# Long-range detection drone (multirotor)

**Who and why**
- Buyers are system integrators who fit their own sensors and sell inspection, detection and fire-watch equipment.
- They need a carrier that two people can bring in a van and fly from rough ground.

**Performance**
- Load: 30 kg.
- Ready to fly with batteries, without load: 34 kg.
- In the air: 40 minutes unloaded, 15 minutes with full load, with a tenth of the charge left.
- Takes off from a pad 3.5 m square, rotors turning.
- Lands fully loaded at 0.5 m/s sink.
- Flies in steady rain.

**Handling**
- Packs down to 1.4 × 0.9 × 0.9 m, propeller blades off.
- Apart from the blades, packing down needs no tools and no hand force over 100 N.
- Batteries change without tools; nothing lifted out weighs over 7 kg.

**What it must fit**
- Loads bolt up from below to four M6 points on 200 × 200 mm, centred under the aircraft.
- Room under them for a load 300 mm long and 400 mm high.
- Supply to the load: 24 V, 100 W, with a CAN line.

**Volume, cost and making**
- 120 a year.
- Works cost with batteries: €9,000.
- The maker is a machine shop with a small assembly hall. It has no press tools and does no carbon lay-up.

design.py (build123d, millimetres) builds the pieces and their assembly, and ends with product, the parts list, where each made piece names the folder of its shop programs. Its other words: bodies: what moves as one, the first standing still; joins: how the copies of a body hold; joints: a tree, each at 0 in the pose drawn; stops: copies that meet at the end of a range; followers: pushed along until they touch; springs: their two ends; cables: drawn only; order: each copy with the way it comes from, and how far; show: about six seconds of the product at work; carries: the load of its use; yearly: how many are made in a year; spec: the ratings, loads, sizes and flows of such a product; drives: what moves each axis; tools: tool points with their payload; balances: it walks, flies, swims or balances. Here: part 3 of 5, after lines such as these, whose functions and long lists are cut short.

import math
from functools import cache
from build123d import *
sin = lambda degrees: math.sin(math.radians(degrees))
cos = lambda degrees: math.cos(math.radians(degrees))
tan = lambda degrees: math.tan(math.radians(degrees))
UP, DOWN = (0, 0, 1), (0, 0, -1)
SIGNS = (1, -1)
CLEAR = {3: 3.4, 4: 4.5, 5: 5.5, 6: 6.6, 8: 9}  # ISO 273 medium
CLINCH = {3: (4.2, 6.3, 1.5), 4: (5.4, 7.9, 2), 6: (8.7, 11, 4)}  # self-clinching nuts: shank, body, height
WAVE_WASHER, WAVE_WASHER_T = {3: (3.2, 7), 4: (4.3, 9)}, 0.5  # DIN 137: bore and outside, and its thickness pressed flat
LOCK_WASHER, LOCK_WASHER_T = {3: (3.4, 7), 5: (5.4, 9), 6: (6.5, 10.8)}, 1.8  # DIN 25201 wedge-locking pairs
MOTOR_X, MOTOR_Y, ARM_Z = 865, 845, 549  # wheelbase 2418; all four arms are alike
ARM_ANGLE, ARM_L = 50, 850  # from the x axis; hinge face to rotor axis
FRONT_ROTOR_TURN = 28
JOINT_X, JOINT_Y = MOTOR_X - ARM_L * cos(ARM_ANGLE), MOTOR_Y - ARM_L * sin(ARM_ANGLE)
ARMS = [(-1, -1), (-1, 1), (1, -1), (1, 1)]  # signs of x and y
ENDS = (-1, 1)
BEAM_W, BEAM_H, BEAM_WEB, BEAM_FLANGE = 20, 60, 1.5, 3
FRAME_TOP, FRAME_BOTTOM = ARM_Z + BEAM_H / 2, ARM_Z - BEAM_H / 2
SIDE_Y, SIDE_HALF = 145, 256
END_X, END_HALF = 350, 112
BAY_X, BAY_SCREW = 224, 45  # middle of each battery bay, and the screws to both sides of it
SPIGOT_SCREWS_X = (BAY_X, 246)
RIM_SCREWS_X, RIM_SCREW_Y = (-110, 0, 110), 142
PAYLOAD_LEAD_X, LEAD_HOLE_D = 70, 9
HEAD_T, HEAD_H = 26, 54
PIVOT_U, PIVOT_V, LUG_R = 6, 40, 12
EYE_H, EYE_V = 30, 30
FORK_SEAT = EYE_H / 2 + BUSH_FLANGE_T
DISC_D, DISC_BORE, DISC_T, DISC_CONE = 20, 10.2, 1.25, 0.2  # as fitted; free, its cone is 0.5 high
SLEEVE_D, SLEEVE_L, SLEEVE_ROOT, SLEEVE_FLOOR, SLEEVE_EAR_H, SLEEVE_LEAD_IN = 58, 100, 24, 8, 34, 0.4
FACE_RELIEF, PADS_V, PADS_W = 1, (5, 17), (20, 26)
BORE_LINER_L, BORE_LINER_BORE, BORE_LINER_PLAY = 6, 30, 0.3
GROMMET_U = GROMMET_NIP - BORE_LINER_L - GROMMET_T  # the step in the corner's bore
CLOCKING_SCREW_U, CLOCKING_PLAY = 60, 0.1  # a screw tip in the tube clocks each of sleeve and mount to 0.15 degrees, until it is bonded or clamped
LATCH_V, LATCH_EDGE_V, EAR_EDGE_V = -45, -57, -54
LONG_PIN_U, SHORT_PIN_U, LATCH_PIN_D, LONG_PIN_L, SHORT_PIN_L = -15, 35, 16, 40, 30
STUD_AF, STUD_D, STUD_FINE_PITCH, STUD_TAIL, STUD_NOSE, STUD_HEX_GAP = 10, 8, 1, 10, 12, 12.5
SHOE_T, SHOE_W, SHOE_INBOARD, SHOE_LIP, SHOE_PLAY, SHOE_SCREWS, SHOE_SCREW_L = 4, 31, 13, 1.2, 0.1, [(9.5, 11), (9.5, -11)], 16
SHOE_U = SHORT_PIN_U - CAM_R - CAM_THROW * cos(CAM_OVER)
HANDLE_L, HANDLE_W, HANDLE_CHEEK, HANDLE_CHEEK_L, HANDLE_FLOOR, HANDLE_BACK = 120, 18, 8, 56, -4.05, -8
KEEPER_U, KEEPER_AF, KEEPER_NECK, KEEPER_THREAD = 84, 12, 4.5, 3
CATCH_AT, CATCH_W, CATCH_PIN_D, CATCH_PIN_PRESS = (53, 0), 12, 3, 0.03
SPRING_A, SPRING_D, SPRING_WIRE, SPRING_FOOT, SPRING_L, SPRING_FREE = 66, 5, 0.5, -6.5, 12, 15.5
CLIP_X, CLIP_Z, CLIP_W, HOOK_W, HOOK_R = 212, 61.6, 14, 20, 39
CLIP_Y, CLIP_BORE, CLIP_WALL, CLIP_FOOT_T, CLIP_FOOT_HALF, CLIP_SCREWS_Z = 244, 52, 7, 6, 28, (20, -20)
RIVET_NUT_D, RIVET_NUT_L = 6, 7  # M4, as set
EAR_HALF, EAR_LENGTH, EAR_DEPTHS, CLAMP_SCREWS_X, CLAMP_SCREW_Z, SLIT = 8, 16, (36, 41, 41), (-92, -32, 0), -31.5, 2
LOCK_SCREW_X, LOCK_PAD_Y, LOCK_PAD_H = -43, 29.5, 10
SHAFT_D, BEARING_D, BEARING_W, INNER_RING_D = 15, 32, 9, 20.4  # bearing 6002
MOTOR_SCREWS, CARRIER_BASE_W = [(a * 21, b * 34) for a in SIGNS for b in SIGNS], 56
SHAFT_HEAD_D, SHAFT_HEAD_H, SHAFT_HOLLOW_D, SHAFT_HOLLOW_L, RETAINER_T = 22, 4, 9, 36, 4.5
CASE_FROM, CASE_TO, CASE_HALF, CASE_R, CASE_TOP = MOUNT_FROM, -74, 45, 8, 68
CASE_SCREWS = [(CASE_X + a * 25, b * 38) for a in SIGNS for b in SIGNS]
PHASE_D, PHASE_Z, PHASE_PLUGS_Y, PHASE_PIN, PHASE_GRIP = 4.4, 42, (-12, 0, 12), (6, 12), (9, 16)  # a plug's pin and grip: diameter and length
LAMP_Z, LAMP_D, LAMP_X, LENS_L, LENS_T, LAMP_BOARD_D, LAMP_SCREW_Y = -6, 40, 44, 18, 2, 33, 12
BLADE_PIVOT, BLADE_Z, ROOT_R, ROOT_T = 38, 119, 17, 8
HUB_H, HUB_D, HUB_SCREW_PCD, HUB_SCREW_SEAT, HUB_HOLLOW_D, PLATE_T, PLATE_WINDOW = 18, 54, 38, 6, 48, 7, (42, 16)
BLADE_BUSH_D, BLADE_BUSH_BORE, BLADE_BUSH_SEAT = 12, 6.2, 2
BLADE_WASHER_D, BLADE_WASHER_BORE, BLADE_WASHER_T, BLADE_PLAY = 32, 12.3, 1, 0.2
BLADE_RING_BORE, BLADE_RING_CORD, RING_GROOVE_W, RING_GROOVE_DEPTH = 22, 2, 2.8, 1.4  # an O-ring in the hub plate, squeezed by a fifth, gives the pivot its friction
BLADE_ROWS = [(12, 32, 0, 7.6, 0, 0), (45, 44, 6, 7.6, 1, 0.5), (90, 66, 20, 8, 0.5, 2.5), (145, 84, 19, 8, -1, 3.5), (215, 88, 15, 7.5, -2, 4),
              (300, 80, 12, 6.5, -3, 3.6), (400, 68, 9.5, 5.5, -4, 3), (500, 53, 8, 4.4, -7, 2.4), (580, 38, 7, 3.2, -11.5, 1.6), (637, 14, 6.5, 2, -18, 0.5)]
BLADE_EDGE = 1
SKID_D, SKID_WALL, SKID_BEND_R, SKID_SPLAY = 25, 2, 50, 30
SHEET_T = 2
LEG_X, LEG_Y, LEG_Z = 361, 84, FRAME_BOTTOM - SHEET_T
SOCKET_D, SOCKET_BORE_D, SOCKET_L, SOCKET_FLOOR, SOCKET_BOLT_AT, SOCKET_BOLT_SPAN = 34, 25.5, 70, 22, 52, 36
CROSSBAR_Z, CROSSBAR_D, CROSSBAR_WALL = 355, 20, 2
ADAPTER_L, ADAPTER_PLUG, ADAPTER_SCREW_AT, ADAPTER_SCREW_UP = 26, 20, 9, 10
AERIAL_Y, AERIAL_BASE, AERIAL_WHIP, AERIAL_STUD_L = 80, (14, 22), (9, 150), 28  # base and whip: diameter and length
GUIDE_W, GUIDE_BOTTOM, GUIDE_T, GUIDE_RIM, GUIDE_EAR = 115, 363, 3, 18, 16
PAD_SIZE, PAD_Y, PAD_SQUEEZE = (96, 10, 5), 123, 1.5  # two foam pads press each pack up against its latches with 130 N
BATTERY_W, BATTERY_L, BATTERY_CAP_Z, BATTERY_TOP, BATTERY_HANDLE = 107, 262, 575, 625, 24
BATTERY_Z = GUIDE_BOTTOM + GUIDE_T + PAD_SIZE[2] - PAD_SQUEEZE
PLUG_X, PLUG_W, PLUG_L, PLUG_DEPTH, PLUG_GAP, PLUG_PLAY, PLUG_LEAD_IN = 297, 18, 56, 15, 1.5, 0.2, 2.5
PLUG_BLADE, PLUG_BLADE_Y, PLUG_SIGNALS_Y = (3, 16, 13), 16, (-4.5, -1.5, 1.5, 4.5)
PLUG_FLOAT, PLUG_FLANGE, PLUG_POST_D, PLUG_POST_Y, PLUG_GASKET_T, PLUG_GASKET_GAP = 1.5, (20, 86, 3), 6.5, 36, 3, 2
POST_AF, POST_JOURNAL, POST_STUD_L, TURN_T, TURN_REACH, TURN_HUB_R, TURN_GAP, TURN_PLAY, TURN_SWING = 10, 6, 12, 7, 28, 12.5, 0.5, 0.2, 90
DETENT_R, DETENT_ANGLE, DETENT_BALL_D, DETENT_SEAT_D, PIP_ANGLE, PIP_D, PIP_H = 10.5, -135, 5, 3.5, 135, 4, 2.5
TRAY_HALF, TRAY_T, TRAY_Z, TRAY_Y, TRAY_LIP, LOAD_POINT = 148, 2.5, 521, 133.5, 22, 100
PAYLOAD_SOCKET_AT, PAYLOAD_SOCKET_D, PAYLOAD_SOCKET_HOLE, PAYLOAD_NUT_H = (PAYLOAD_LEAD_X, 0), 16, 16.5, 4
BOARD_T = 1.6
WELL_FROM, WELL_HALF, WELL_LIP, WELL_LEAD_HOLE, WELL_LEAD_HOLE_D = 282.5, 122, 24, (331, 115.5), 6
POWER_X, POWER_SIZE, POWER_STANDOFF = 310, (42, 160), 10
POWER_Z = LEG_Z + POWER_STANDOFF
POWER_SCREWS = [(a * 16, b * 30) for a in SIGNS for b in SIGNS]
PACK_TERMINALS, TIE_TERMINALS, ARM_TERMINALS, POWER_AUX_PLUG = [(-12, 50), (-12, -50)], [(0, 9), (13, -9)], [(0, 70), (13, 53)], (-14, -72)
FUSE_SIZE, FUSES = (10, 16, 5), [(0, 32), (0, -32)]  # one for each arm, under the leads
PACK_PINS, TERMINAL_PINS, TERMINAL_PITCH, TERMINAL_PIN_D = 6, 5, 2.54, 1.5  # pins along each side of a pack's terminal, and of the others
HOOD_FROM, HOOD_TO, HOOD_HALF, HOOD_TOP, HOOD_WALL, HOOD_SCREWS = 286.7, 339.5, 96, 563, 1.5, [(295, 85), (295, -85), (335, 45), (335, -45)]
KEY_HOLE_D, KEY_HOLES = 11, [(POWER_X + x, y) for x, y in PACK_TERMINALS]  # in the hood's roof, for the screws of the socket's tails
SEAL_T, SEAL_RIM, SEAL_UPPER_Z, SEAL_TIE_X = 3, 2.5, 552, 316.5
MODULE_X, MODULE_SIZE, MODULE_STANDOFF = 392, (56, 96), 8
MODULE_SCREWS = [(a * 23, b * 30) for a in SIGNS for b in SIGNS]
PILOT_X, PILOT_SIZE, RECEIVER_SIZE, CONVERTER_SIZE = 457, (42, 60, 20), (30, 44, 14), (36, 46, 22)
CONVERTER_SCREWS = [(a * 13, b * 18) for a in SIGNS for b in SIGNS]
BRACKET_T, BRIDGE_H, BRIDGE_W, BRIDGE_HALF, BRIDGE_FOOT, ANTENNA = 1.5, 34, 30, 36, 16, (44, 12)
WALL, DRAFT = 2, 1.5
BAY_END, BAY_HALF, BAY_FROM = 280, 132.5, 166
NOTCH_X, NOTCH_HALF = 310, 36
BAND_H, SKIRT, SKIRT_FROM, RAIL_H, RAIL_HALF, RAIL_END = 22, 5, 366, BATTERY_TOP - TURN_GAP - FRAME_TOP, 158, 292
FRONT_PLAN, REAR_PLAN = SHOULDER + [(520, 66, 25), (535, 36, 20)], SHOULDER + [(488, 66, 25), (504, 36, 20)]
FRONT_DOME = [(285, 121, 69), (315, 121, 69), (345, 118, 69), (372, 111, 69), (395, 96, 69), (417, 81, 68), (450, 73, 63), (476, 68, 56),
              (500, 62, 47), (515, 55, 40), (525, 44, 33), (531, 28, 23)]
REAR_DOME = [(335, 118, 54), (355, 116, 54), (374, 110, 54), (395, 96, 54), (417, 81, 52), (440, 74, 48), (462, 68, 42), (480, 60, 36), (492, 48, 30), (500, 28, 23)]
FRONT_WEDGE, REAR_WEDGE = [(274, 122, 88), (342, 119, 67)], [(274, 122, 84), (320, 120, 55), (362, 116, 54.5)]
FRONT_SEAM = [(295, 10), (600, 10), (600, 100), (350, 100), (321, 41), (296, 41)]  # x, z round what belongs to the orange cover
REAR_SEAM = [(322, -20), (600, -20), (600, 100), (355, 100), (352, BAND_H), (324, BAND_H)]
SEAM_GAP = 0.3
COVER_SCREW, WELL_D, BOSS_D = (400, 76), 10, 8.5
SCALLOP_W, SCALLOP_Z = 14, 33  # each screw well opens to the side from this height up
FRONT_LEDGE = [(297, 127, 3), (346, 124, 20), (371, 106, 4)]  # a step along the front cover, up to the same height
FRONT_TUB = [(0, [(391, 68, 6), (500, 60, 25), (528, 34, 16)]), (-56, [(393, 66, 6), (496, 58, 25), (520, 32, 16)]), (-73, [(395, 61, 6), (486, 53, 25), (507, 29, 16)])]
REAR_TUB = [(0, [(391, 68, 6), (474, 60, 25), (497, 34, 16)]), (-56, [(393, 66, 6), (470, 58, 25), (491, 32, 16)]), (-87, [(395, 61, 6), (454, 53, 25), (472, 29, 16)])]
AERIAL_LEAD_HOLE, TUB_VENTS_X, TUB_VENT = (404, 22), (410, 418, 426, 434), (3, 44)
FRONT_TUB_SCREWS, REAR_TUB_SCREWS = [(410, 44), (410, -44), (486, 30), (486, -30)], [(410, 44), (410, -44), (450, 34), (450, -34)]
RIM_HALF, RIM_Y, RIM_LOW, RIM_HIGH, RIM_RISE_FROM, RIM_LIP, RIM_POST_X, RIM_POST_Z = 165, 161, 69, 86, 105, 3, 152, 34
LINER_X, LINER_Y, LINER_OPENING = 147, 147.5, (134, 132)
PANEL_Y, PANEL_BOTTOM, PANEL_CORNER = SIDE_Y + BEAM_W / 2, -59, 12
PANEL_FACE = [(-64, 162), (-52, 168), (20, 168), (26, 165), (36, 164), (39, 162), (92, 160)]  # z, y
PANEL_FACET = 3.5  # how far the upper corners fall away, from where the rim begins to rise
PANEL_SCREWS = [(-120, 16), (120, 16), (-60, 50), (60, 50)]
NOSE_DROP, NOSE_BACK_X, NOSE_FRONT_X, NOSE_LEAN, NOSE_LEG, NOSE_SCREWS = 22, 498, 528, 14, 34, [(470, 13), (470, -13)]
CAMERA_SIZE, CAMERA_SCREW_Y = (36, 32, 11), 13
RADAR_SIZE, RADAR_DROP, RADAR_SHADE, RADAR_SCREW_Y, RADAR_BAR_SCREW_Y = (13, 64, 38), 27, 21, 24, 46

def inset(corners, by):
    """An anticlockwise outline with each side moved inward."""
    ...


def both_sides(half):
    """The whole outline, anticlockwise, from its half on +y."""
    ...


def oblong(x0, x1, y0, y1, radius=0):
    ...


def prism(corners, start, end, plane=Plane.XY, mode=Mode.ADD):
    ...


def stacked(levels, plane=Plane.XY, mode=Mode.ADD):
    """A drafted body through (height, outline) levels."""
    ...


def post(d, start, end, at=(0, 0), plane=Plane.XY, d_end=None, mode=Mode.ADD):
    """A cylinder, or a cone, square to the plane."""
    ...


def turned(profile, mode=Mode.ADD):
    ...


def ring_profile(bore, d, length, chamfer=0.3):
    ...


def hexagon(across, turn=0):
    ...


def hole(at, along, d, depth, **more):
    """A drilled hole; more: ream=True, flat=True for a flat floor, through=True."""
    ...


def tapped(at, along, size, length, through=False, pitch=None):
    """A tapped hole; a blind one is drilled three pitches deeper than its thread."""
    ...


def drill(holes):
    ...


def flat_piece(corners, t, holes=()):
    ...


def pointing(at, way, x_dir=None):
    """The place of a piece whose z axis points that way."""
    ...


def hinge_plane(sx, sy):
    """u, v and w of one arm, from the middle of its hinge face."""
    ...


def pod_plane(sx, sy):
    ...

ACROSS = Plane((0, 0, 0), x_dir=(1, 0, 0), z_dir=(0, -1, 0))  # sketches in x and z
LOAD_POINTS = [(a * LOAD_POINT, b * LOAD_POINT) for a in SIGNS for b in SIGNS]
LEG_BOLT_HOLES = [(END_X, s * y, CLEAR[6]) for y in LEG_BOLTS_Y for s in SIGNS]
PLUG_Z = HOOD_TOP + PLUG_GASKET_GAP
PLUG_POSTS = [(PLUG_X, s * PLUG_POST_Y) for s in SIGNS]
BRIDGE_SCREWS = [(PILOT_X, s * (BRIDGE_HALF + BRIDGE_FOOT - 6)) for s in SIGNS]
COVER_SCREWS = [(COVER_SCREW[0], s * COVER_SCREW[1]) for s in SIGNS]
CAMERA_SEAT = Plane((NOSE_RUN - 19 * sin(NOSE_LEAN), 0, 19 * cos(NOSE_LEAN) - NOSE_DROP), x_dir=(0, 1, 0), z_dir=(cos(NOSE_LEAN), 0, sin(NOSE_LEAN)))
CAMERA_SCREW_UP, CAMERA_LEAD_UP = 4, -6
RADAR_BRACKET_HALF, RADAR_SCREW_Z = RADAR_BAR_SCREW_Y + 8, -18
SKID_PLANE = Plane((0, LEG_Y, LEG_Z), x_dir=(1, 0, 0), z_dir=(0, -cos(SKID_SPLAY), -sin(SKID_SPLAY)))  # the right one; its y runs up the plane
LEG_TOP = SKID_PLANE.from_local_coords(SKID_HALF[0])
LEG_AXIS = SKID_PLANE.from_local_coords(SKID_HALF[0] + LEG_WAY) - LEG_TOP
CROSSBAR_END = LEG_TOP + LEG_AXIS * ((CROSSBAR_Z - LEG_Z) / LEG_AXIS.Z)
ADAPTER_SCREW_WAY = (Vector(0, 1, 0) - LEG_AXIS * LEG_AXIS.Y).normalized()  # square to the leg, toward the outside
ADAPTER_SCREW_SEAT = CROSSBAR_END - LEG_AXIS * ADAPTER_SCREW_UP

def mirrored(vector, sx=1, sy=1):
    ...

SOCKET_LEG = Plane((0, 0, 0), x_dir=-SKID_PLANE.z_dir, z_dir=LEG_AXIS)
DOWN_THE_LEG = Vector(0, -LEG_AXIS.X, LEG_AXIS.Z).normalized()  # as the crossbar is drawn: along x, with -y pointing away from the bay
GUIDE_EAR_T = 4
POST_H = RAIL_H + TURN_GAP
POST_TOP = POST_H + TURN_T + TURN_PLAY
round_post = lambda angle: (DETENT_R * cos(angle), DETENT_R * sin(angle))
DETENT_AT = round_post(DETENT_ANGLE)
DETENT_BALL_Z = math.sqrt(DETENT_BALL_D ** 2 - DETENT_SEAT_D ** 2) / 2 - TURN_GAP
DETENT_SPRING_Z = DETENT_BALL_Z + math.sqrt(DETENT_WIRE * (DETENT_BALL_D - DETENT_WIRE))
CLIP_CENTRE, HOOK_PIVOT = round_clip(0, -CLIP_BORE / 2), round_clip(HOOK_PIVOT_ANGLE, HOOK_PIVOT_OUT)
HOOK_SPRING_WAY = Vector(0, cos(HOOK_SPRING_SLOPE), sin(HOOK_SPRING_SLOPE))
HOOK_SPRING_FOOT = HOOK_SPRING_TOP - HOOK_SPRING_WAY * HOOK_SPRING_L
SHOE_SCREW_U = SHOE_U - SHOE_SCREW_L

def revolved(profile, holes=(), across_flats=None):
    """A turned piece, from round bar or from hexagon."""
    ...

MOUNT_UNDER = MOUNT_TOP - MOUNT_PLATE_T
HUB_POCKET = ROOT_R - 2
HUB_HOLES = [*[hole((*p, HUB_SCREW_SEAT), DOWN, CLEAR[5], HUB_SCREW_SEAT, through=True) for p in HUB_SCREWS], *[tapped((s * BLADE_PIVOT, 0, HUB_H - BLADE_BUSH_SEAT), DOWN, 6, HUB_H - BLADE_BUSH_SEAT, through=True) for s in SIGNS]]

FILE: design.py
PLATE_HOLES = [hole((s * BLADE_PIVOT, 0, PLATE_T), DOWN, CLEAR[6], PLATE_T, through=True) for s in SIGNS]


def make_hub():
    with BuildPart() as piece:
        with BuildSketch() as plan:
            SlotCenterToCenter(2 * BLADE_PIVOT, 2 * HUB_POCKET)
            Circle(HUB_D / 2)
            fillet(plan.vertices().filter_by(lambda v: abs(v.Y) > 1 and abs(v.X) < BLADE_PIVOT - 1), 8)
        extrude(amount=HUB_H)
        post(SHAFT_HEAD_D, 0, HUB_H, mode=Mode.SUBTRACT)
        post(HUB_HOLLOW_D, HUB_SCREW_SEAT, HUB_H, mode=Mode.SUBTRACT)
        for s in SIGNS:
            post(BLADE_BUSH_D, HUB_H - BLADE_BUSH_SEAT, HUB_H, (s * BLADE_PIVOT, 0), mode=Mode.SUBTRACT)
        drill(HUB_HOLES)
    return piece.part


def make_hub_plate():
    with BuildPart() as piece:
        with BuildSketch():
            SlotCenterToCenter(2 * BLADE_PIVOT, 2 * HUB_POCKET)
            SlotOverall(*PLATE_WINDOW, mode=Mode.SUBTRACT)
        extrude(amount=PLATE_T)
        for s in SIGNS:
            post(BLADE_BUSH_D, 0, BLADE_BUSH_SEAT, (s * BLADE_PIVOT, 0), mode=Mode.SUBTRACT)
        with BuildSketch():
            with GridLocations(2 * BLADE_PIVOT, 0, 2, 1):
                Circle((BLADE_RING_BORE + BLADE_RING_CORD + RING_GROOVE_W) / 2)
                Circle((BLADE_RING_BORE + BLADE_RING_CORD - RING_GROOVE_W) / 2, mode=Mode.SUBTRACT)
        extrude(amount=RING_GROOVE_DEPTH, mode=Mode.SUBTRACT)
        drill(PLATE_HOLES)
    return piece.part


BLADE_BUSH_PROFILE = ring_profile(BLADE_BUSH_BORE, BLADE_BUSH_D - 0.04, ROOT_T + 2 * BLADE_WASHER_T + 2 * BLADE_BUSH_SEAT + BLADE_PLAY)


def make_blade_bush():
    return revolved(BLADE_BUSH_PROFILE)


def make_blade_washer():
    return plain_ring(BLADE_WASHER_BORE, BLADE_WASHER_D, BLADE_WASHER_T)


AIRFOIL = [(0, 0), (0.05, 0.65), (0.15, 0.95), (0.3, 1), (0.55, 0.78), (0.78, 0.42), (1, 0)]  # along the chord, and the share of the thickness there


def chord_ends(row):
    """Leading and trailing edge of an anticlockwise blade."""
    x, chord, pitch, _, rise, _ = row
    half = Vector(0, cos(pitch), sin(pitch)) * chord / 2
    return Vector(x, 0, rise) + half, Vector(x, 0, rise) - half


def airfoil(row):
    (lead, trail), thickness, camber = chord_ends(row), row[3], row[5]
    top, under = ([lead + (trail - lead) * s + Vector(0, 0, 4 * camber * s * (1 - s) + side * (BLADE_EDGE + (thickness - BLADE_EDGE) * share) / 2) for s, share in AIRFOIL] for side in SIGNS)
    return Face(Wire([Edge.make_spline(top, parameters=[s for s, _ in AIRFOIL]), Edge.make_line(top[-1], under[-1]),
                      Edge.make_spline(under[::-1], parameters=[1 - s for s, _ in AIRFOIL[::-1]]), Edge.make_line(under[0], top[0])]))


@cache
def make_ccw_blade():
    """Bought: a closed shell of carbon and epoxy on a foam core, solid at the root, whose eye is lined with steel."""
    with BuildPart() as piece:
        loft([airfoil(row) for row in BLADE_ROWS])
        post(2 * ROOT_R, -ROOT_T / 2, ROOT_T / 2)
        post(BLADE_BUSH_D + 0.05, -ROOT_T, ROOT_T, mode=Mode.SUBTRACT)
    return piece.part


def make_cw_blade():
    with BuildPart() as piece:
        add(make_ccw_blade())
        mirror(about=Plane.XZ, mode=Mode.REPLACE)
    return piece.part


# Covers. Each is its skin less the same skin one wall further in; z = 0 is the top of the frame

CROWN = [(1, 0), (0.98, 0.7), (0.97, 1.045), (0.9, 1.062)]  # half the control polygon of a dome's section
CROWN_BASE = 14
BAY_OPENING = both_sides([(BAY_FROM - 20, BAY_HALF), (BAY_END, BAY_HALF, 4), (BAY_END, NOTCH_HALF, 8), (NOTCH_X, NOTCH_HALF, 4)])
BAY_SCREWS = [(BAY_X + a * BAY_SCREW, b * SIDE_Y) for a in SIGNS for b in SIGNS]
POST_HOLES_AT = [(BAY_X, s * SIDE_Y) for s in SIGNS]


def crown(x, half, top):
    poles = [Vector(x, half * y, CROWN_BASE + (top - CROWN_BASE) * z) for y, z in CROWN + [(-y, z) for y, z in CROWN[::-1]]]
    return Face(Wire([Edge.make_bezier(*poles), Edge.make_line(poles[-1], poles[0])]))


def dome(rows, t, ruled=False):
    sections = []
    for k, (x, half, top) in enumerate(rows):
        before, after = rows[max(k - 1, 0)], rows[min(k + 1, len(rows) - 1)]
        fall, narrowing = (math.degrees(math.atan2(before[i] - after[i], after[0] - before[0])) for i in (2, 1))
        sections.append(crown(x - t * sin(fall), half - t / cos(min(narrowing, 45)), top - t * cos(fall)))
    loft(sections, ruled=ruled)


def band(plan, t):
    edge, lean = both_sides(plan), (BAND_H + SKIRT) * tan(DRAFT)
    stacked([(-SKIRT - 3 - t, inset(edge, t)), (BAND_H - 3 - 0.4 * t, inset(edge, lean + t)), (BAND_H - t, inset(edge, lean + 2 + 0.6 * t))])


def rails(t):
    edge = oblong(BAY_FROM + 1, RAIL_END, -RAIL_HALF, RAIL_HALF, 4)
    stacked([(CROWN_BASE + 1, inset(edge, t + 0.3)), (RAIL_H - 4 - 0.4 * t, inset(edge, t + 1)), (RAIL_H - t, inset(edge, 3 + 0.6 * t))])


def open_bay(t):
    stacked([(-20, inset(BAY_OPENING, 0.3 - t)), (100, inset(BAY_OPENING, -2 - t))], mode=Mode.SUBTRACT)


def screw_wells(t):
    for x, y in COVER_SCREWS:
        post(WELL_D + 2 * t, SHEET_T + WALL - t, 80, (x, y), d_end=WELL_D + 2 * t + 2.6, mode=Mode.SUBTRACT)
        scallop = oblong(x - SCALLOP_W / 2, x + SCALLOP_W / 2, *sorted((y - math.copysign(SCALLOP_W / 2, y), 2 * y)), SCALLOP_W / 2 - 0.5)
        stacked([(SCALLOP_Z - t, inset(scallop, -t)), (80, inset(scallop, -t - 1.2))], mode=Mode.SUBTRACT)


def under_rim(lift=0.0):
    """All that lies below the rim of an upper cover: the skirt drops where the frame ends."""
    return [(100, -40), (640, -40), (640, lift - SKIRT), (SKIRT_FROM + 4, lift - SKIRT), (SKIRT_FROM, lift), (100, lift)]


def bay_bosses(start, end):
    for at in BAY_SCREWS:
        taper = 2 * (end - start) * tan(0.6)
        post(BOSS_D - 0.5, start, end - WALL / 2, at, d_end=BOSS_D - 0.5 + taper)
        post(CLEAR[4] + taper, start, end, at, d_end=CLEAR[4], mode=Mode.SUBTRACT)
    drill([hole((*at, end), DOWN, 13, WALL + 1) for at in POST_HOLES_AT])


@cache
def front_cover_skin(t=0.0):
    with BuildPart() as skin:
        dome(FRONT_DOME, t)
        prism(inset(FRONT_SEAM, t), -200, 200, ACROSS, Mode.INTERSECT)
        band(FRONT_PLAN, t)
        ledge = both_sides(FRONT_LEDGE)
        stacked([(CROWN_BASE + 2, inset(ledge, t)), (SCALLOP_Z - t, inset(ledge, t + 0.5))])
        open_bay(t)
        screw_wells(t)
    return skin.part


@cache
def rear_cover_skin(t=0.0):
    with BuildPart() as skin:
        dome(REAR_DOME, t)
        prism(inset([(REAR_SEAM[4][0], 0), (600, 0), *REAR_SEAM[2:4]], t), -200, 200, ACROSS, Mode.INTERSECT)
        band(REAR_PLAN, t)
        prism(inset([*REAR_SEAM[:3], (REAR_SEAM[0][0] + 6, 100)], t), -200, 200, ACROSS, Mode.INTERSECT)
        screw_wells(t)
    return skin.part


@cache
def front_bezel_skin(t=0.0):
    with BuildPart() as skin:
        dome(FRONT_WEDGE, t, ruled=True)
        rails(t)
        open_bay(t)
    return skin.part


@cache
def rear_bezel_skin(t=0.0):
    with BuildPart() as skin:
        dome(REAR_WEDGE, t, ruled=True)
        rails(t)
        band(REAR_PLAN, t)
        open_bay(t)
    return skin.part


def upper_cover(skin, with_bay):
    with BuildPart() as piece:
        add(skin())
        add(skin(WALL), mode=Mode.SUBTRACT)
        prism(under_rim(), -200, 200, ACROSS, Mode.SUBTRACT)
        if with_bay:
            bay_bosses(0, BAND_H)
        drill([hole((*at, SHEET_T + WALL), DOWN, CLEAR[4], WALL) for at in COVER_SCREWS])
    return piece.part


def make_front_cover():
    return upper_cover(front_cover_skin, True)


def make_rear_cover():
    return upper_cover(rear_cover_skin, False)


def bezel(skin, seam, foot):
    with BuildPart() as piece:
        add(skin())
        add(skin(WALL), mode=Mode.SUBTRACT)
        prism(inset(seam, -SEAM_GAP), -200, 200, ACROSS, Mode.SUBTRACT)
        prism(oblong(100, 640, -40, foot), -200, 200, ACROSS, Mode.SUBTRACT)
        bay_bosses(foot, RAIL_H)
        for x, y in POST_HOLES_AT:  # the pip that stops a battery latch, and the two seats of its ball
            rail = Plane((x, y, RAIL_H), x_dir=(0, -y, 0), z_dir=UP)
            post(PIP_D, 0, PIP_H, round_post(PIP_ANGLE), rail)
            for turn in (0, TURN_SWING):
                post(DETENT_SEAT_D, -WALL - 1, 0, round_post(DETENT_ANGLE + turn), rail, mode=Mode.SUBTRACT)
    return piece.part


def make_front_bezel():
    return bezel(front_bezel_skin, FRONT_SEAM, BAND_H)


def make_rear_bezel():
    return bezel(rear_bezel_skin, REAR_SEAM, 0)


def tub_skin(levels, screws, t=0.0):
    with BuildPart() as skin:
        (top, rim), (knee, waist), (floor, foot) = levels
        stacked([(floor + t, inset(both_sides(foot), 0.7 * t)), (knee + 0.3 * t, inset(both_sides(waist), t)), (top + t, inset(both_sides(rim), t))])
        for at in screws:
            post(WELL_D + 2 * t + 3, floor - 1, top - WALL + t, at, d_end=WELL_D + 2 * t, mode=Mode.SUBTRACT)
    return skin.part


TUB_FLOOR = FRONT_TUB[-1][0]

AERIAL_LEAD_HOLES = [(AERIAL_LEAD_HOLE[0], s * AERIAL_LEAD_HOLE[1]) for s in SIGNS]
CAMERA_LEAD_HOLE = hole((NOSE_BACK_X + 4, 0, TUB_FLOOR), UP, 5, WALL + 2)


def tub(levels, screws):
    with BuildPart() as piece:
        add(tub_skin(levels, screws))
        add(tub_skin(levels, screws, WALL), mode=Mode.SUBTRACT)
        drill([hole((*at, -WALL), UP, CLEAR[4], WALL) for at in screws])
    return piece.part


def make_front_tub():
    with BuildPart() as piece:
        add(tub(FRONT_TUB, FRONT_TUB_SCREWS))
        for at in NOSE_SCREWS:
            post(6.4, TUB_FLOOR + WALL, TUB_FLOOR + 9, at, d_end=6.1)
        drill([hole((*at, TUB_FLOOR), UP, 2.3, 9) for at in NOSE_SCREWS] + [CAMERA_LEAD_HOLE])
        drill([hole((*at, TUB_FLOOR), UP, WELL_LEAD_HOLE_D, WALL) for at in AERIAL_LEAD_HOLES])
    return piece.part


def make_rear_tub():
    """Slots in its floor air the payload converter"""
    floor, (wide, long) = REAR_TUB[-1][0], TUB_VENT
    with BuildPart() as piece:
        add(tub(REAR_TUB, REAR_TUB_SCREWS))
        for x in TUB_VENTS_X:
            prism(oblong(x - wide / 2, x + wide / 2, -long / 2, long / 2, 1.4), floor, floor + WALL, mode=Mode.SUBTRACT)
    return piece.part


def rim_line(drop):
    """The top of the bay from end to end, in x and z."""
    half = [(RIM_RISE_FROM, RIM_LOW - drop), (RIM_POST_X, RIM_HIGH - drop), (RIM_HALF + 10, RIM_HIGH - drop)]
    return half[::-1] + [(-x, z) for x, z in half]


def panel_outline():
    """Anticlockwise, in x and z."""
    half = [(RIM_HALF - PANEL_CORNER, PANEL_BOTTOM, 3), (RIM_HALF, PANEL_BOTTOM + PANEL_CORNER, 3), (RIM_HALF, RIM_POST_Z - 13, 3), (RIM_POST_X, RIM_POST_Z, 3),
            (RIM_POST_X - 2, RIM_HIGH - RIM_LIP - 1, 3), (RIM_RISE_FROM, RIM_LOW - RIM_LIP, 10)]
    return half + [(-x, z, r) for x, z, r in half[::-1]]


LINER = oblong(-LINER_X, LINER_X, -LINER_Y, LINER_Y, 8)
liner_y = lambda z: LINER_Y + (z - TRAY_T - WALL) * tan(1)
RIM_PANEL_HOLES = [hole((x, s * liner_y(z), z), (0, s, 0), 3.2, WALL + 0.2, through=True) for x, z in PANEL_SCREWS for s in SIGNS]


@cache
def rim_skin(t=0.0):
    block = oblong(-RIM_HALF, RIM_HALF, -RIM_Y, RIM_Y, 4)
    with BuildPart() as skin:
        stacked([(-4 - t, inset(block, t)), (100, inset(block, t + 104 * tan(1)))])
        prism([*rim_line(t), (-200, 110), (200, 110)], -200, 200, ACROSS, Mode.SUBTRACT)
        stacked([(TRAY_T + WALL - t, inset(LINER, -t)), (TRAY_T + WALL + 100, inset(LINER, -t - 100 * tan(1)))], mode=Mode.SUBTRACT)
    return skin.part


def rim_cutaway(more=0.0):
    """Where the side panels take the place of the rim's outer wall."""
    with BuildPart() as cut:
        for s in SIGNS:
            prism(inset([(c[0], c[1]) for c in panel_outline()], -SEAM_GAP - more), *sorted((s * (PANEL_Y - 1.5), s * 200)), ACROSS)
    return cut.part


def make_bay_rim(drilled=True):
    """Lines the load bay and caps the side panels."""
    with BuildPart() as piece:
        add(rim_skin())
        add(rim_skin(WALL), mode=Mode.SUBTRACT)
        prism(oblong(-200, 200, -200, 200), -20, TRAY_T, mode=Mode.SUBTRACT)
        add(rim_cutaway(), mode=Mode.SUBTRACT)
        prism(oblong(-LINER_OPENING[0], LINER_OPENING[0], -LINER_OPENING[1], LINER_OPENING[1], 10), 0, 10, mode=Mode.SUBTRACT)
        drill([hole((x, s * RIM_SCREW_Y, TRAY_T + WALL), DOWN, CLEAR[4], WALL) for x in RIM_SCREWS_X for s in SIGNS])
        if drilled:
            drill(RIM_PANEL_HOLES)
    return piece.part


@cache
def panel_skin(t=0.0):
    """The right panel, from the plane of the beam's outer web."""
    with BuildPart() as skin:
        stacked([(-16, inset(panel_outline(), t + 16 * tan(DRAFT))), (t, inset(panel_outline(), t))], ACROSS)
        prism([(-10, PANEL_FACE[0][0]), *[(y - PANEL_Y - t, z) for z, y in PANEL_FACE], (-10, PANEL_FACE[-1][0])], -200, 200, Plane.YZ, Mode.INTERSECT)
        crease, face = PANEL_FACE[-2][0], PANEL_FACE[-2][1] - PANEL_Y - t
        for s in SIGNS:
            prism([(s * (RIM_RISE_FROM - 10), face), (s * RIM_HALF, face - PANEL_FACET - 1), (s * RIM_HALF, 20), (s * (RIM_RISE_FROM - 10), 20)], crease + 2 - t, 100, mode=Mode.SUBTRACT)
    return skin.part


def make_side_panel():
    with BuildPart() as piece:
        add(panel_skin())
        add(panel_skin(WALL), mode=Mode.SUBTRACT)
        for x, z in PANEL_SCREWS:  # bosses for screws from inside the bay
            seat, floor = PANEL_Y - liner_y(z) - WALL - 0.06, -(13 if z < RIM_POST_Z else 6.6) + WALL
            post(6.4, floor - 0.6, seat, (x, z), ACROSS, 6.1)
            post(2.3, floor + 0.2, seat, (x, z), ACROSS, mode=Mode.SUBTRACT)
    return piece.part


# Boards, bare

POWER_EDGE = oblong(-POWER_SIZE[0] / 2, POWER_SIZE[0] / 2, -POWER_SIZE[1] / 2, POWER_SIZE[1] / 2, 3)
POWER_BOARD_HOLES = [(*p, 4.3) for p in POWER_SCREWS]
pin_grid = lambda count: [tuple(place.position)[:2] for place in GridLocations(TERMINAL_PITCH, TERMINAL_PITCH, count, count)]
TERMINALS = [(at, pin_grid(PACK_PINS)) for at in PACK_TERMINALS] + [(at, pin_grid(TERMINAL_PINS)) for at in TIE_TERMINALS + [(x, s * y) for s in SIGNS for x, y in ARM_TERMINALS]]
MODULE_EDGE = oblong(-MODULE_SIZE[0] / 2, MODULE_SIZE[0] / 2, -MODULE_SIZE[1] / 2, MODULE_SIZE[1] / 2, 3)
MODULE_BOARD_HOLES = [(*p, 3.2) for p in MODULE_SCREWS]
LAMP_EDGE = oblong(-LAMP_BOARD_D / 2, LAMP_BOARD_D / 2, -LAMP_BOARD_D / 2, LAMP_BOARD_D / 2, LAMP_BOARD_D / 2)
LAMP_BOARD_HOLES = [(s * LAMP_SCREW_Y, 0, 2.4) for s in SIGNS] + [(0, 0, 5)]


def make_power_board():
    with BuildPart() as piece:
        add(flat_piece(POWER_EDGE, BOARD_T, POWER_BOARD_HOLES))
        with BuildSketch():
            with Locations(*[(x + a, y + b) for (x, y), pins in TERMINALS for a, b in pins]):
                Circle(TERMINAL_PIN_D / 2)
        extrude(amount=BOARD_T, mode=Mode.SUBTRACT)
    return piece.part


def make_motor_fuse():
    """Bought, and soldered into the plus line of an arm."""
    return flat_piece(oblong(-FUSE_SIZE[0] / 2, FUSE_SIZE[0] / 2, -FUSE_SIZE[1] / 2, FUSE_SIZE[1] / 2), FUSE_SIZE[2])


def make_power_module():
    return flat_piece(MODULE_EDGE, BOARD_T, MODULE_BOARD_HOLES)


def make_lamp_board():
    return flat_piece(LAMP_EDGE, BOARD_T, LAMP_BOARD_HOLES)


# Bought units

PLUG_BASE = POWER_Z + BOARD_T


def make_battery():
    """The grey case of a pack; z is the height above the floor."""
    with BuildPart() as piece:
        prism(oblong(-BATTERY_W / 2, BATTERY_W / 2, -BATTERY_L / 2, BATTERY_L / 2, 5), BATTERY_Z, BATTERY_CAP_Z)
        chamfer(piece.edges().group_by(Axis.Z)[0], 2.5)
        with GridLocations(BATTERY_W, 40, 2, 6):
            with Locations((0, 0, (BATTERY_Z + BATTERY_CAP_Z) / 2)):
                Box(3, 26, BATTERY_CAP_Z - BATTERY_Z - 40, mode=Mode.SUBTRACT)
    return piece.part


def make_battery_cap():
    """The top of a pack, with its handle, its button and the nose that drops onto the socket."""
    plug = PLUG_X - BAY_X
    with BuildPart() as piece:
        prism(oblong(-BATTERY_W / 2, BATTERY_W / 2, -BATTERY_L / 2, BATTERY_L / 2, 5), BATTERY_CAP_Z, BATTERY_TOP)
        chamfer(piece.edges().group_by(Axis.Z)[-1], 1.5)
        prism(oblong(0, plug + PLUG_W / 2 + 2, -PLUG_L / 2 - 4, PLUG_L / 2 + 4, 4), BATTERY_CAP_Z, BATTERY_TOP - 8)
        prism([(-18, BATTERY_TOP), (18, BATTERY_TOP), (6, BATTERY_TOP + 13), (4, BATTERY_TOP + BATTERY_HANDLE, 2), (-4, BATTERY_TOP + BATTERY_HANDLE, 2), (-6, BATTERY_TOP + 13)], -75, 75, ACROSS)
        prism(oblong(-58, 58, BATTERY_TOP - 14, BATTERY_TOP + 13, 6), -32, 32, Plane.YZ, Mode.SUBTRACT)
        post(14, BATTERY_TOP - 1, BATTERY_TOP, (0, 95), mode=Mode.SUBTRACT)
        pocket = inset(oblong(plug - PLUG_W / 2, plug + PLUG_W / 2, -PLUG_L / 2, PLUG_L / 2, 3), -PLUG_PLAY)
        prism(pocket, BATTERY_CAP_Z, BATTERY_CAP_Z + PLUG_DEPTH, mode=Mode.SUBTRACT)
        plug_contacts(plug, BATTERY_CAP_Z + PLUG_DEPTH)
    return piece.part


def plug_contacts(x, top, play=0.0, mode=Mode.ADD):
    """Two power blades and four signal pins, or the ways that take them."""
    thick, wide, long = PLUG_BLADE
    for s in SIGNS:
        prism(inset(oblong(x - thick / 2, x + thick / 2, s * PLUG_BLADE_Y - wide / 2, s * PLUG_BLADE_Y + wide / 2), -play), top - long, top, mode=mode)
    for y in PLUG_SIGNALS_Y:
        post(1.5 + 2 * play, top - long / 2, top, (x, y), mode=mode)


def make_battery_socket():
    """Its contacts lie deep in a tapered nose, out of a finger's reach; its flange slides on the gasket, under two washers."""
    (wide, long, flange), height = PLUG_FLANGE, BATTERY_CAP_Z + PLUG_DEPTH - PLUG_GAP - PLUG_Z
    nose = oblong(-PLUG_W / 2, PLUG_W / 2, -PLUG_L / 2, PLUG_L / 2, 3)
    with BuildPart() as piece:
        add(flat_piece(oblong(-wide / 2, wide / 2, -long / 2, long / 2, 4), flange, [(0, y, PLUG_POST_D + 2 * PLUG_FLOAT) for _, y in PLUG_POSTS]))
        stacked([(flange, nose), (height - 2 * PLUG_LEAD_IN, nose), (height, inset(nose, PLUG_LEAD_IN))])
        plug_contacts(0, height, PLUG_PLAY + 0.1, Mode.SUBTRACT)
    return piece.part


def cased_unit(size):
    with BuildPart() as piece:
        prism(oblong(-size[0] / 2, size[0] / 2, -size[1] / 2, size[1] / 2, 3), 0, size[2])
        chamfer(piece.edges().group_by(Axis.Z)[-1], 1.5)
    return piece.part


def make_flight_controller():
    return cased_unit(PILOT_SIZE)


def make_receiver():
    return cased_unit(RECEIVER_SIZE)


CONVERTER_TAPS = [tapped((*p, 0), UP, 3, 7) for p in CONVERTER_SCREWS]


def make_payload_converter():
    """Its base is screwed to the rear deck on heat-conducting paste: its 12 W of loss warm it by 30 K"""
    with BuildPart() as piece:
        add(cased_unit(CONVERTER_SIZE))
        drill(CONVERTER_TAPS)
    return piece.part


def make_aerial():
    """It hangs under the front crossbar, between the legs, with its stud through the tube"""
    (base, base_l), (whip, whip_l) = AERIAL_BASE, AERIAL_WHIP
    return revolved([(0, -AERIAL_STUD_L), (2.5, -AERIAL_STUD_L, 0.5), (2.5, 0), (base / 2, 0), (base / 2, base_l, 2), (whip / 2, base_l), (whip / 2, whip_l, 2), (0, whip_l)])


def make_antenna():
    return revolved([(0, 0), (ANTENNA[0] / 2, 0), (ANTENNA[0] / 2, ANTENNA[1], 4), (0, ANTENNA[1])])


RADAR_TAPS = [tapped((s * RADAR_SCREW_Y, -12, 0), UP, 3, 6) for s in SIGNS]


def make_camera():
    with BuildPart() as piece:
        add(cased_unit(CAMERA_SIZE))
        post(14, CAMERA_SIZE[2], CAMERA_SIZE[2] + 3)
        post(10, CAMERA_SIZE[2] + 2, CAMERA_SIZE[2] + 3, mode=Mode.SUBTRACT)
        drill([hole((s * CAMERA_SCREW_Y, CAMERA_SCREW_UP, 0), UP, CLEAR[3], CAMERA_SIZE[2]) for s in SIGNS])
    return piece.part


def make_radar():
    with BuildPart() as piece:
        add(cased_unit((RADAR_SIZE[1], RADAR_SIZE[2], RADAR_SIZE[0])))
        drill(RADAR_TAPS)
    return piece.part


def make_payload_socket():
    """M16 x 1 panel connector; its flange bears on the underside of the tray."""
    return revolved([(0, 4), (6, 4), (6, -2), (10.5, -2), (10.5, 0), (PAYLOAD_SOCKET_D / 2, 0), (PAYLOAD_SOCKET_D / 2, 10, 0.5), (7, 10), (7, 14, 1), (0, 14)])


def make_payload_socket_nut():
    return revolved(ring_profile(PAYLOAD_SOCKET_D, 22, PAYLOAD_NUT_H), across_flats=19)


# Standard parts

def screw(d, length, head, key, key_depth):
    top = head[-1][1]
    with BuildPart() as piece:
        turned([(0, -length), (d / 2, -length, min(0.12 * d, 0.6)), (d / 2, 0), *head, (0, top)])
        prism(hexagon(key), top - key_depth, top, mode=Mode.SUBTRACT)
    return piece.part


def cap_screw(d, length):
    """ISO 4762"""
    across, key = {3: (5.5, 2.5), 4: (7, 3), 5: (8.5, 4), 6: (10, 5)}[d]
    return screw(d, length, [(across / 2, 0), (across / 2, 0.9 * d), (0.45 * across, d)], key, 0.55 * d)


def button_screw(d, length):
    """ISO 7380"""
    across, key = {3: (5.7, 2), 4: (7.6, 2.5), 5: (9.5, 3), 6: (10.5, 4)}[d]
    return screw(d, length, [(across / 2, 0), (across / 2, 0.08 * d), (0.45 * across, 0.22 * d), (0.62 * key, 0.55 * d)], key, 0.35 * d)


def set_screw(d, length):
    """ISO 4026"""
    return screw(d, length, [(d / 2 - 0.1, 0)], d / 2, 0.6 * d)


def tapping_screw(d, length):
    across, high = {2.2: (4.2, 1.8), 2.9: (5.5, 2.4)}[d]
    with BuildPart() as piece:
        turned([(0, -length), (0.1 * d, -length), (d / 2, 0.8 * d - length), (d / 2, 0), (across / 2, 0), (across / 2, 0.58 * high), (0.33 * across, high), (0, high)])
        with PolarLocations(0, 2, angular_range=180):
            with Locations((0, 0, high)):
                Box(0.55 * across, 0.13 * across, high, mode=Mode.SUBTRACT)
    return piece.part


def locknut(d):
    """ISO 10511"""
    across, body, high = {3: (5.5, 2.4, 4), 5: (8, 4.7, 6.2), 8: (13, 6.8, 9.2)}[d]
    return revolved([(d / 2, 0), (across / 2, 0), (0.6 * across, 0.12 * body), (0.6 * across, 0.88 * body), (0.47 * across, body), (0.4 * across, high), (d / 2, high)], across_flats=across + 0.001)


def plain_ring(bore, d, length):
    return revolved([(bore / 2, 0), (d / 2, 0), (d / 2, length), (bore / 2, length)])


def wave_washer(d):
    return plain_ring(*WAVE_WASHER[d], WAVE_WASHER_T)


def lock_washer(d):
    return plain_ring(*LOCK_WASHER[d], LOCK_WASHER_T)


def o_ring(bore, cord):
    with BuildPart() as piece:
        Torus((bore + cord) / 2, cord / 2)
    return piece.part


def grommet(bore, d, wall):
    rim = d / 2 + 1
    return revolved([(bore / 2, -1), (rim, -1, 0.5), (rim, 0), (d / 2, 0), (d / 2, wall), (rim, wall), (rim, wall + 1, 0.5), (bore / 2, wall + 1)])


def rivet_nut(d, wall):
    """As set; its head lies on z = 0."""
    r = RIVET_NUT_D / 2
    return revolved([(d / 2, -RIVET_NUT_L), (r, -RIVET_NUT_L), (r, -wall - 1), (r + 1, -wall - 1), (r + 1, -wall), (r, -wall), (r, 0), (r + 0.5, 0), (r + 0.5, 0.5), (d / 2, 0.5)])


def clinch_nut(d):
    shank, body, high = CLINCH[d]
    return revolved([(d / 2, -0.9), (shank / 2, -0.9), (shank / 2, 0), (body / 2, 0), (body / 2, high), (d / 2, high)])


def dowel(d, length):
    """ISO 2338"""
    return revolved([(0, 0), (d / 2, 0, 0.1 * d), (d / 2, length, 0.1 * d), (0, length)])


def spring_pin(d, length):
    """ISO 8752, as fitted"""
    return revolved(ring_profile(0.6 * d, d, length, 0.2))


def ball(d):
    with BuildPart() as piece:
        Sphere(d / 2)
    return piece.part


def bearing_outer_ring():
    """6002, with its seals."""
    seal, ring = INNER_RING_D / 2 + 0.15, BEARING_D / 2 - 2.7
    return revolved([(seal, 0.3), (ring, 0.3), (ring, 0), (BEARING_D / 2, 0), (BEARING_D / 2, BEARING_W), (ring, BEARING_W), (ring, BEARING_W - 0.3), (seal, BEARING_W - 0.3)])


# Places. What repeats on the arms is listed arm by arm, what repeats at the ends front first

OVER = Rot(180, 0, 0)
ABOUT = Rot(0, 0, 180)
SIDES = (-1, 1)
END_PLACES = [ABOUT, Location()]
FRONT, REAR = END_PLACES
TOP = Pos(0, 0, FRAME_TOP)
HINGES = [hinge_plane(*arm).location for arm in ARMS]
BORES = [hinge * Rot(180 * (sx * sy < 0), 0, 0) for hinge, (sx, sy) in zip(HINGES, ARMS)]  # z upward
PODS = [pod_plane(*arm).location for arm in ARMS]
ROTORS = [pod * Rot(0, 0, sy * FRONT_ROTOR_TURN * (sx < 0) - math.degrees(math.atan2(sy * sin(ARM_ANGLE), sx * cos(ARM_ANGLE)))) for pod, (sx, sy) in zip(PODS, ARMS)]
BLADE_PLACES = [[rotor * Rot(0, 0, turn) * Pos(BLADE_PIVOT, 0, BLADE_Z) for turn in (0, 180)] for rotor in ROTORS]
HANDLES = [hinge * Pos(SHORT_PIN_U, LATCH_V, 0) for hinge in HINGES]
PIVOTS = [hinge * Pos(PIVOT_U, PIVOT_V, 0) * Rot(180 * (sy > 0), 0, 0) for hinge, (_, sy) in zip(HINGES, ARMS)]  # z toward the nut
SHORT_PINS = [handle * Rot(180 * (sx * sy < 0), 0, 0) for handle, (sx, sy) in zip(HANDLES, ARMS)]  # z upward
POSTS = [Pos(sx * BAY_X, sy * SIDE_Y, FRAME_TOP) * Rot(0, 0, -90 * sy) for sx, sy in ARMS]
CLIPS = [Pos(sx * CLIP_X, sy * PANEL_Y, ARM_Z) * Rot(0, 0, 180 * (sy < 0)) * Rot(0, 180 * (sx > 0), 0) for sx, sy in ARMS]
ADAPTERS = [pointing(mirrored(CROSSBAR_END, sx, sy), (0, sy, 0), Vector(sx * LEG_AXIS.X, 0, LEG_AXIS.Z)) for sx, sy in ARMS]
NOSE = FRONT * Pos(NOSE_BACK_X, 0, FRAME_TOP + TUB_FLOOR)
RADAR_BRACKET = Pos(CROSSBAR_END.X + CROSSBAR_D / 2, 0, CROSSBAR_Z)
LAMP = pointing((LAMP_X, 0, LAMP_Z), (1, 0, 0), (0, 1, 0))
LATCHES = [place * Pos(0, 0, POST_H) for place in POSTS]
CROSSBARS = [end * Pos(CROSSBAR_END.X, 0, CROSSBAR_Z) * Rot(0, 0, 90) for end in END_PLACES]
on_crossbar = lambda side: [CROSSBARS[0] * pointing(Vector(s * AERIAL_Y, 0, 0) + DOWN_THE_LEG * side * CROSSBAR_D / 2, DOWN_THE_LEG * side) for s in SIGNS]
DECK = TOP * Pos(0, 0, SHEET_T)
MODULE = FRONT * TOP * Pos(MODULE_X, 0, MODULE_STANDOFF)
socket_bolt = lambda sx, sy, side: pointing(mirrored(LEG_TOP + LEG_AXIS * SOCKET_BOLT_AT + SOCKET_LEG.x_dir * side * SOCKET_BOLT_SPAN / 2, sx, sy), mirrored(SOCKET_LEG.x_dir * side, sx, sy))


def each(frames, *places):
    return [frame * place for frame in frames for place in places or [Location()]]


def at(points, z, turn=Location()):
    return [Pos(x, y, z) * turn for x, y in points]


def sprung(name, seats):
    """Screws that clamp plastics bear on wave washers, which keep the preload as the plastic creeps."""
    return {f"{name} wave washer": seats, f"{name} screw": each(seats, Pos(0, 0, WAVE_WASHER_T))}


def locked(name, seats):
    """Short screws that hold a shaking mass bear on wedge-locking washers, which also lengthen their grip past one diameter."""
    return {f"{name} lock washer": seats, f"{name} screw": each(seats, Pos(0, 0, LOCK_WASHER_T))}


PLACES = {
    "Side beam": each(END_PLACES, Pos(0, SIDE_Y, ARM_Z)),
    "End beam": each(END_PLACES, Pos(END_X, 0, ARM_Z) * Rot(0, 0, 90)),
    "Right corner": [Pos(sx * JOINT_X, JOINT_Y, ARM_Z) * Rot(0, 180 * (sx < 0), 0) for sx in ENDS],
    "Left corner": [Pos(sx * JOINT_X, -JOINT_Y, ARM_Z) * Rot(0, 180 * (sx < 0), 0) for sx in ENDS],
    "Spigot screw": [place for sx, sy in ARMS for place in (Pos(sx * SPIGOT_SCREWS_X[1], sy * SIDE_Y, FRAME_TOP), *at([(sx * x, sy * SIDE_Y) for x in SPIGOT_SCREWS_X], FRAME_BOTTOM, OVER))],
    "Latch post": POSTS,
    "Beam grommet": each(END_PLACES, pointing((PAYLOAD_LEAD_X, SIDE_Y - BEAM_W / 2, ARM_Z), (0, 1, 0))),
    "Battery guide": [Pos(sx * BAY_X, sy * (SIDE_Y - BEAM_W / 2), FRAME_BOTTOM) * Rot(0, 0, 180 * (sy < 0)) for sx, sy in ARMS],
    "Battery pad": at([(sx * BAY_X, sy * PAD_Y) for sx, sy in ARMS], GUIDE_BOTTOM + GUIDE_T),
    **sprung("Guide", each(END_PLACES, *at(BAY_SCREWS, FRAME_BOTTOM - GUIDE_EAR_T, OVER))),
    "Load tray": [Pos(0, 0, TRAY_Z)],
    "Load nut": at(LOAD_POINTS, TRAY_Z + TRAY_T),
    "Payload socket": at([PAYLOAD_SOCKET_AT], TRAY_Z),
    "Payload socket nut": at([PAYLOAD_SOCKET_AT], TRAY_Z + TRAY_T),
    "Clip nut": each(CLIPS, *[pointing((0, 0, z), (0, 1, 0)) for z in CLIP_SCREWS_Z]),
    "Arm clip": CLIPS,
    "Clip hook": CLIPS,
    "Hook pin": each(CLIPS, pointing((-HOOK_W / 2, *HOOK_PIVOT), (1, 0, 0))),
    "Hook spring": each(CLIPS, pointing(HOOK_SPRING_FOOT, HOOK_SPRING_WAY)),
    **sprung("Clip", each(CLIPS, *[pointing((0, CLIP_FOOT_T, z), (0, 1, 0)) for z in CLIP_SCREWS_Z])),
    # undercarriage
    "Skid": [ABOUT * SKID_PLANE.location, SKID_PLANE.location],
    "Leg plug": [pointing(mirrored(ADAPTER_SCREW_SEAT, *arm), mirrored(-LEG_AXIS, *arm), mirrored(ADAPTER_SCREW_WAY, *arm)) for arm in ARMS],
    "Right socket": each(END_PLACES, Pos(LEG_TOP)),
    "Left socket": each(END_PLACES, Pos(mirrored(LEG_TOP, 1, -1))),
    "Socket bolt": [socket_bolt(*arm, 1) for arm in ARMS],
    "Socket nut": [socket_bolt(*arm, -1) for arm in ARMS],
    "Leg bolt": each(END_PLACES, *at([h[:2] for h in LEG_BOLT_HOLES], FRAME_TOP + SHEET_T)),
    "Crossbar": CROSSBARS,
    "Crossbar adapter": ADAPTERS,
    "Adapter screw": each(ADAPTERS, pointing((CROSSBAR_D / 2, 0, -ADAPTER_L - ADAPTER_SCREW_AT), (1, 0, 0))),
    "Crossbar screw": [pointing(mirrored(ADAPTER_SCREW_SEAT + ADAPTER_SCREW_WAY * SKID_D / 2, *arm), mirrored(ADAPTER_SCREW_WAY, *arm)) for arm in ARMS],
    "Aerial": on_crossbar(1),
    "Aerial nut": on_crossbar(-1),
    "Radar bracket": [RADAR_BRACKET],
    "Radar": [RADAR_BRACKET * pointing((BRACKET_T, 0, RADAR_SCREW_Z + 12), (1, 0, 0), (0, 1, 0))],
    "Radar screw": [RADAR_BRACKET * pointing((0, s * RADAR_SCREW_Y, RADAR_SCREW_Z), (-1, 0, 0)) for s in SIGNS],
    "Radar bolt": [RADAR_BRACKET * pointing((BRACKET_T, s * RADAR_BAR_SCREW_Y, 0), (1, 0, 0)) for s in SIGNS],
    "Radar nut": [RADAR_BRACKET * pointing((-CROSSBAR_D, s * RADAR_BAR_SCREW_Y, 0), (-1, 0, 0)) for s in SIGNS],
    # wells, decks and what they carry
    "Well floor": each(END_PLACES, Pos(0, 0, LEG_Z)),
    "Well grommet": [Pos(WELL_LEAD_HOLE[0], -WELL_LEAD_HOLE[1], LEG_Z)],
    "Power standoff": each(END_PLACES, *at([(POWER_X + x, y) for x, y in POWER_SCREWS], LEG_Z)),
    "Power board": each(END_PLACES, Pos(POWER_X, 0, POWER_Z)),
    "Motor fuse": each(END_PLACES, *at([(POWER_X + x, y) for x, y in FUSES], PLUG_BASE)),
    "Power board screw": each(END_PLACES, *at([(POWER_X + x, y) for x, y in POWER_SCREWS], PLUG_BASE)),
    "Power hood": END_PLACES,
    "Lead seal": each(END_PLACES, *[Pos(0, y, 0) * ACROSS.location for y in (HOOD_HALF - HOOD_WALL, HOOD_WALL + SEAL_T - HOOD_HALF)]),
    "Hood screw": each(END_PLACES, *at(HOOD_SCREWS, LEG_Z, OVER)),
    "Hood grommet": each(END_PLACES, *at(KEY_HOLES, HOOD_TOP - HOOD_WALL)),
    "Socket gasket": each(END_PLACES, Pos(PLUG_X, 0, HOOD_TOP)),
    "Battery socket": each(END_PLACES, Pos(PLUG_X, 0, PLUG_Z)),
    "Float washer": each(END_PLACES, *at(PLUG_POSTS, PLUG_Z + PLUG_FLANGE[2])),
    "Float screw": each(END_PLACES, *at(PLUG_POSTS, PLUG_Z + PLUG_FLANGE[2] + 1)),
    "Front deck": [FRONT * TOP],
    "Rear deck": [REAR * TOP],
    "Cover nut": each(END_PLACES, *at(COVER_SCREWS, FRAME_TOP, OVER)),
    "Tub nut": each([FRONT * DECK], *at(FRONT_TUB_SCREWS, 0)) + each([REAR * DECK], *at(REAR_TUB_SCREWS, 0)),
    "Bridge nut": each([FRONT * TOP], *at(BRIDGE_SCREWS, 0, OVER)),
    "Module standoff": each([MODULE], *at(MODULE_SCREWS, -MODULE_STANDOFF)),
    "Power module": [MODULE],
    "Module screw": each([MODULE], *at(MODULE_SCREWS, BOARD_T)),
    "Flight controller": [FRONT * DECK * Pos(PILOT_X, 0, 0)],
    "Antenna bridge": [FRONT * DECK * Pos(PILOT_X, 0, 0)],
    "Bridge screw": each([FRONT * DECK], *at(BRIDGE_SCREWS, BRACKET_T)),
    "Satellite antenna": [FRONT * DECK * Pos(PILOT_X - 4, 0, BRIDGE_H + BRACKET_T)],
    "Receiver": [FRONT * TOP * Pos(PILOT_X, 0, 0) * OVER],
    "Payload converter": [REAR * TOP * Pos(PILOT_X, 0, 0) * OVER],
    **locked("Converter", each([REAR * DECK * Pos(PILOT_X, 0, 0)], *at(CONVERTER_SCREWS, 0))),
    # covers
    "Front tub": [FRONT * TOP],
    "Rear tub": [REAR * TOP],
    "Tub grommet": each([FRONT * TOP], *at(AERIAL_LEAD_HOLES, TUB_FLOOR)),
    **sprung("Tub", each([FRONT * TOP], *at(FRONT_TUB_SCREWS, -WALL, OVER)) + each([REAR * TOP], *at(REAR_TUB_SCREWS, -WALL, OVER))),
    "Camera bracket": [NOSE],
    "Camera bracket screw": each([NOSE], *at([(x - NOSE_BACK_X, y) for x, y in NOSE_SCREWS], -BRACKET_T, OVER)),
    "Camera": [NOSE * CAMERA_SEAT.location],
    "Camera screw": each([NOSE * CAMERA_SEAT.location], *at([(s * CAMERA_SCREW_Y, CAMERA_SCREW_UP) for s in SIGNS], CAMERA_SIZE[2])),
    "Camera nut": each([NOSE * CAMERA_SEAT.location], *at([(s * CAMERA_SCREW_Y, CAMERA_SCREW_UP) for s in SIGNS], -BRACKET_T, OVER)),
    "Front cover": [FRONT * TOP],
    "Rear cover": [REAR * TOP],
    **sprung("Cover", each(END_PLACES, *at(COVER_SCREWS, FRAME_TOP + SHEET_T + WALL))),
    "Front bezel": [FRONT * TOP],
    "Rear bezel": [REAR * TOP],
    **sprung("Bezel", each(END_PLACES, *at(BAY_SCREWS, FRAME_TOP + RAIL_H))),
    "Bay rim": [TOP],
    **sprung("Rim", at([(x, s * RIM_SCREW_Y) for s in SIDES for x in RIM_SCREWS_X], FRAME_TOP + TRAY_T + WALL)),
    "Side panel": each(END_PLACES, Pos(0, PANEL_Y, FRAME_TOP)),
    "Panel screw": each(END_PLACES, *[TOP * pointing((x, liner_y(z) - 0.03, z), (0, -1, 0)) for x, z in PANEL_SCREWS]),
    # batteries
    "Battery": each(END_PLACES, Pos(BAY_X, 0, 0)),
    "Battery cap": each(END_PLACES, Pos(BAY_X, 0, 0)),
    "Battery latch": LATCHES,
    "Detent ball": each(LATCHES, Pos(*DETENT_AT, DETENT_BALL_Z)),
    "Detent spring": each(LATCHES, Pos(*DETENT_AT, DETENT_SPRING_Z)),
    "Latch washer": each(POSTS, Pos(0, 0, POST_TOP)),
    "Latch screw": each(POSTS, Pos(0, 0, POST_TOP + 1)),
    # hinges and latches
    "Root sleeve": HINGES,
    "Cam shoe": each(HINGES, Pos(SHOE_U, LATCH_V, 0)),
    "Shoe screw": each(HINGES, *[pointing((SHOE_SCREW_U, LATCH_V + v, w), (-1, 0, 0)) for v, w in SHOE_SCREWS]),
    "Bore liner": each(BORES, *[pointing((u, 0, 0), (1, 0, 0)) for u in (-BORE_LINER_L, FACE_RELIEF)]),
    "Hinge grommet": each(BORES, pointing((GROMMET_U, 0, 0), (1, 0, 0), DOWN)),
    "Hinge bush": each(PIVOTS, Pos(0, 0, EYE_H / 2), OVER * Pos(0, 0, EYE_H / 2)),
    "Hinge pin": each(PIVOTS, Pos(0, 0, -FORK_SEAT)),
    "Hinge spring": each(PIVOTS, Pos(0, 0, HEAD_H / 2)),
    "Hinge nut": each(PIVOTS, Pos(0, 0, HEAD_H / 2 + DISC_T + DISC_CONE)),
    "Long pin": each(HINGES, Pos(LONG_PIN_U, LATCH_V, 0)),
    "Latch stud": each(HINGES, Pos(LONG_PIN_U, LATCH_V, 0) * Rot(0, 90, 0)),
    "Short pin": SHORT_PINS,
    "Stud lock screw": each(SHORT_PINS, Pos(0, 0, STUD_D / 2 + 8)),
    "Latch handle": HANDLES,
    "Safety catch": each(HANDLES, Pos(*CATCH_AT, 0)),
    "Catch pin": each(HANDLES, Pos(*CATCH_AT, -HANDLE_W / 2)),

    "Catch spring": each(HANDLES, pointing((SPRING_A, SPRING_FOOT, 0), (0, 1, 0))),
    "Keeper": each(HINGES, pointing((KEEPER_U, -SLEEVE_D / 2, 0), (0, -1, 0), (1, 0, 0))),
    "Sleeve screw": each(HINGES, pointing((CLOCKING_SCREW_U, SLEEVE_D / 2, 0), (0, 1, 0))),
    "Left arm tube": [pod for pod, (_, sy) in zip(PODS, ARMS) if sy < 0],
    "Right arm tube": [pod for pod, (_, sy) in zip(PODS, ARMS) if sy > 0],
    # pods
    "Motor mount": PODS,
    "Clamp screw": each(PODS, *[pointing((x, EAR_HALF, CLAMP_SCREW_Z), (0, 1, 0)) for x in CLAMP_SCREWS_X]),
    "Mount lock screw": each(PODS, *[pointing((LOCK_SCREW_X, s * LOCK_PAD_Y, 0), (0, s, 0)) for s in SIGNS]),
    "Motor controller": PODS,
    "Phase plug": each(PODS, *[pointing((CASE_TO, y, PHASE_Z), (1, 0, 0)) for y in PHASE_PLUGS_Y]),
    "Case screw": each(PODS, *at(CASE_SCREWS, MOUNT_UNDER, OVER)),
    "Stator carrier": PODS,
    "Stator": PODS,
    **locked("Motor", each(PODS, *at(MOTOR_SCREWS, MOUNT_UNDER, OVER))),
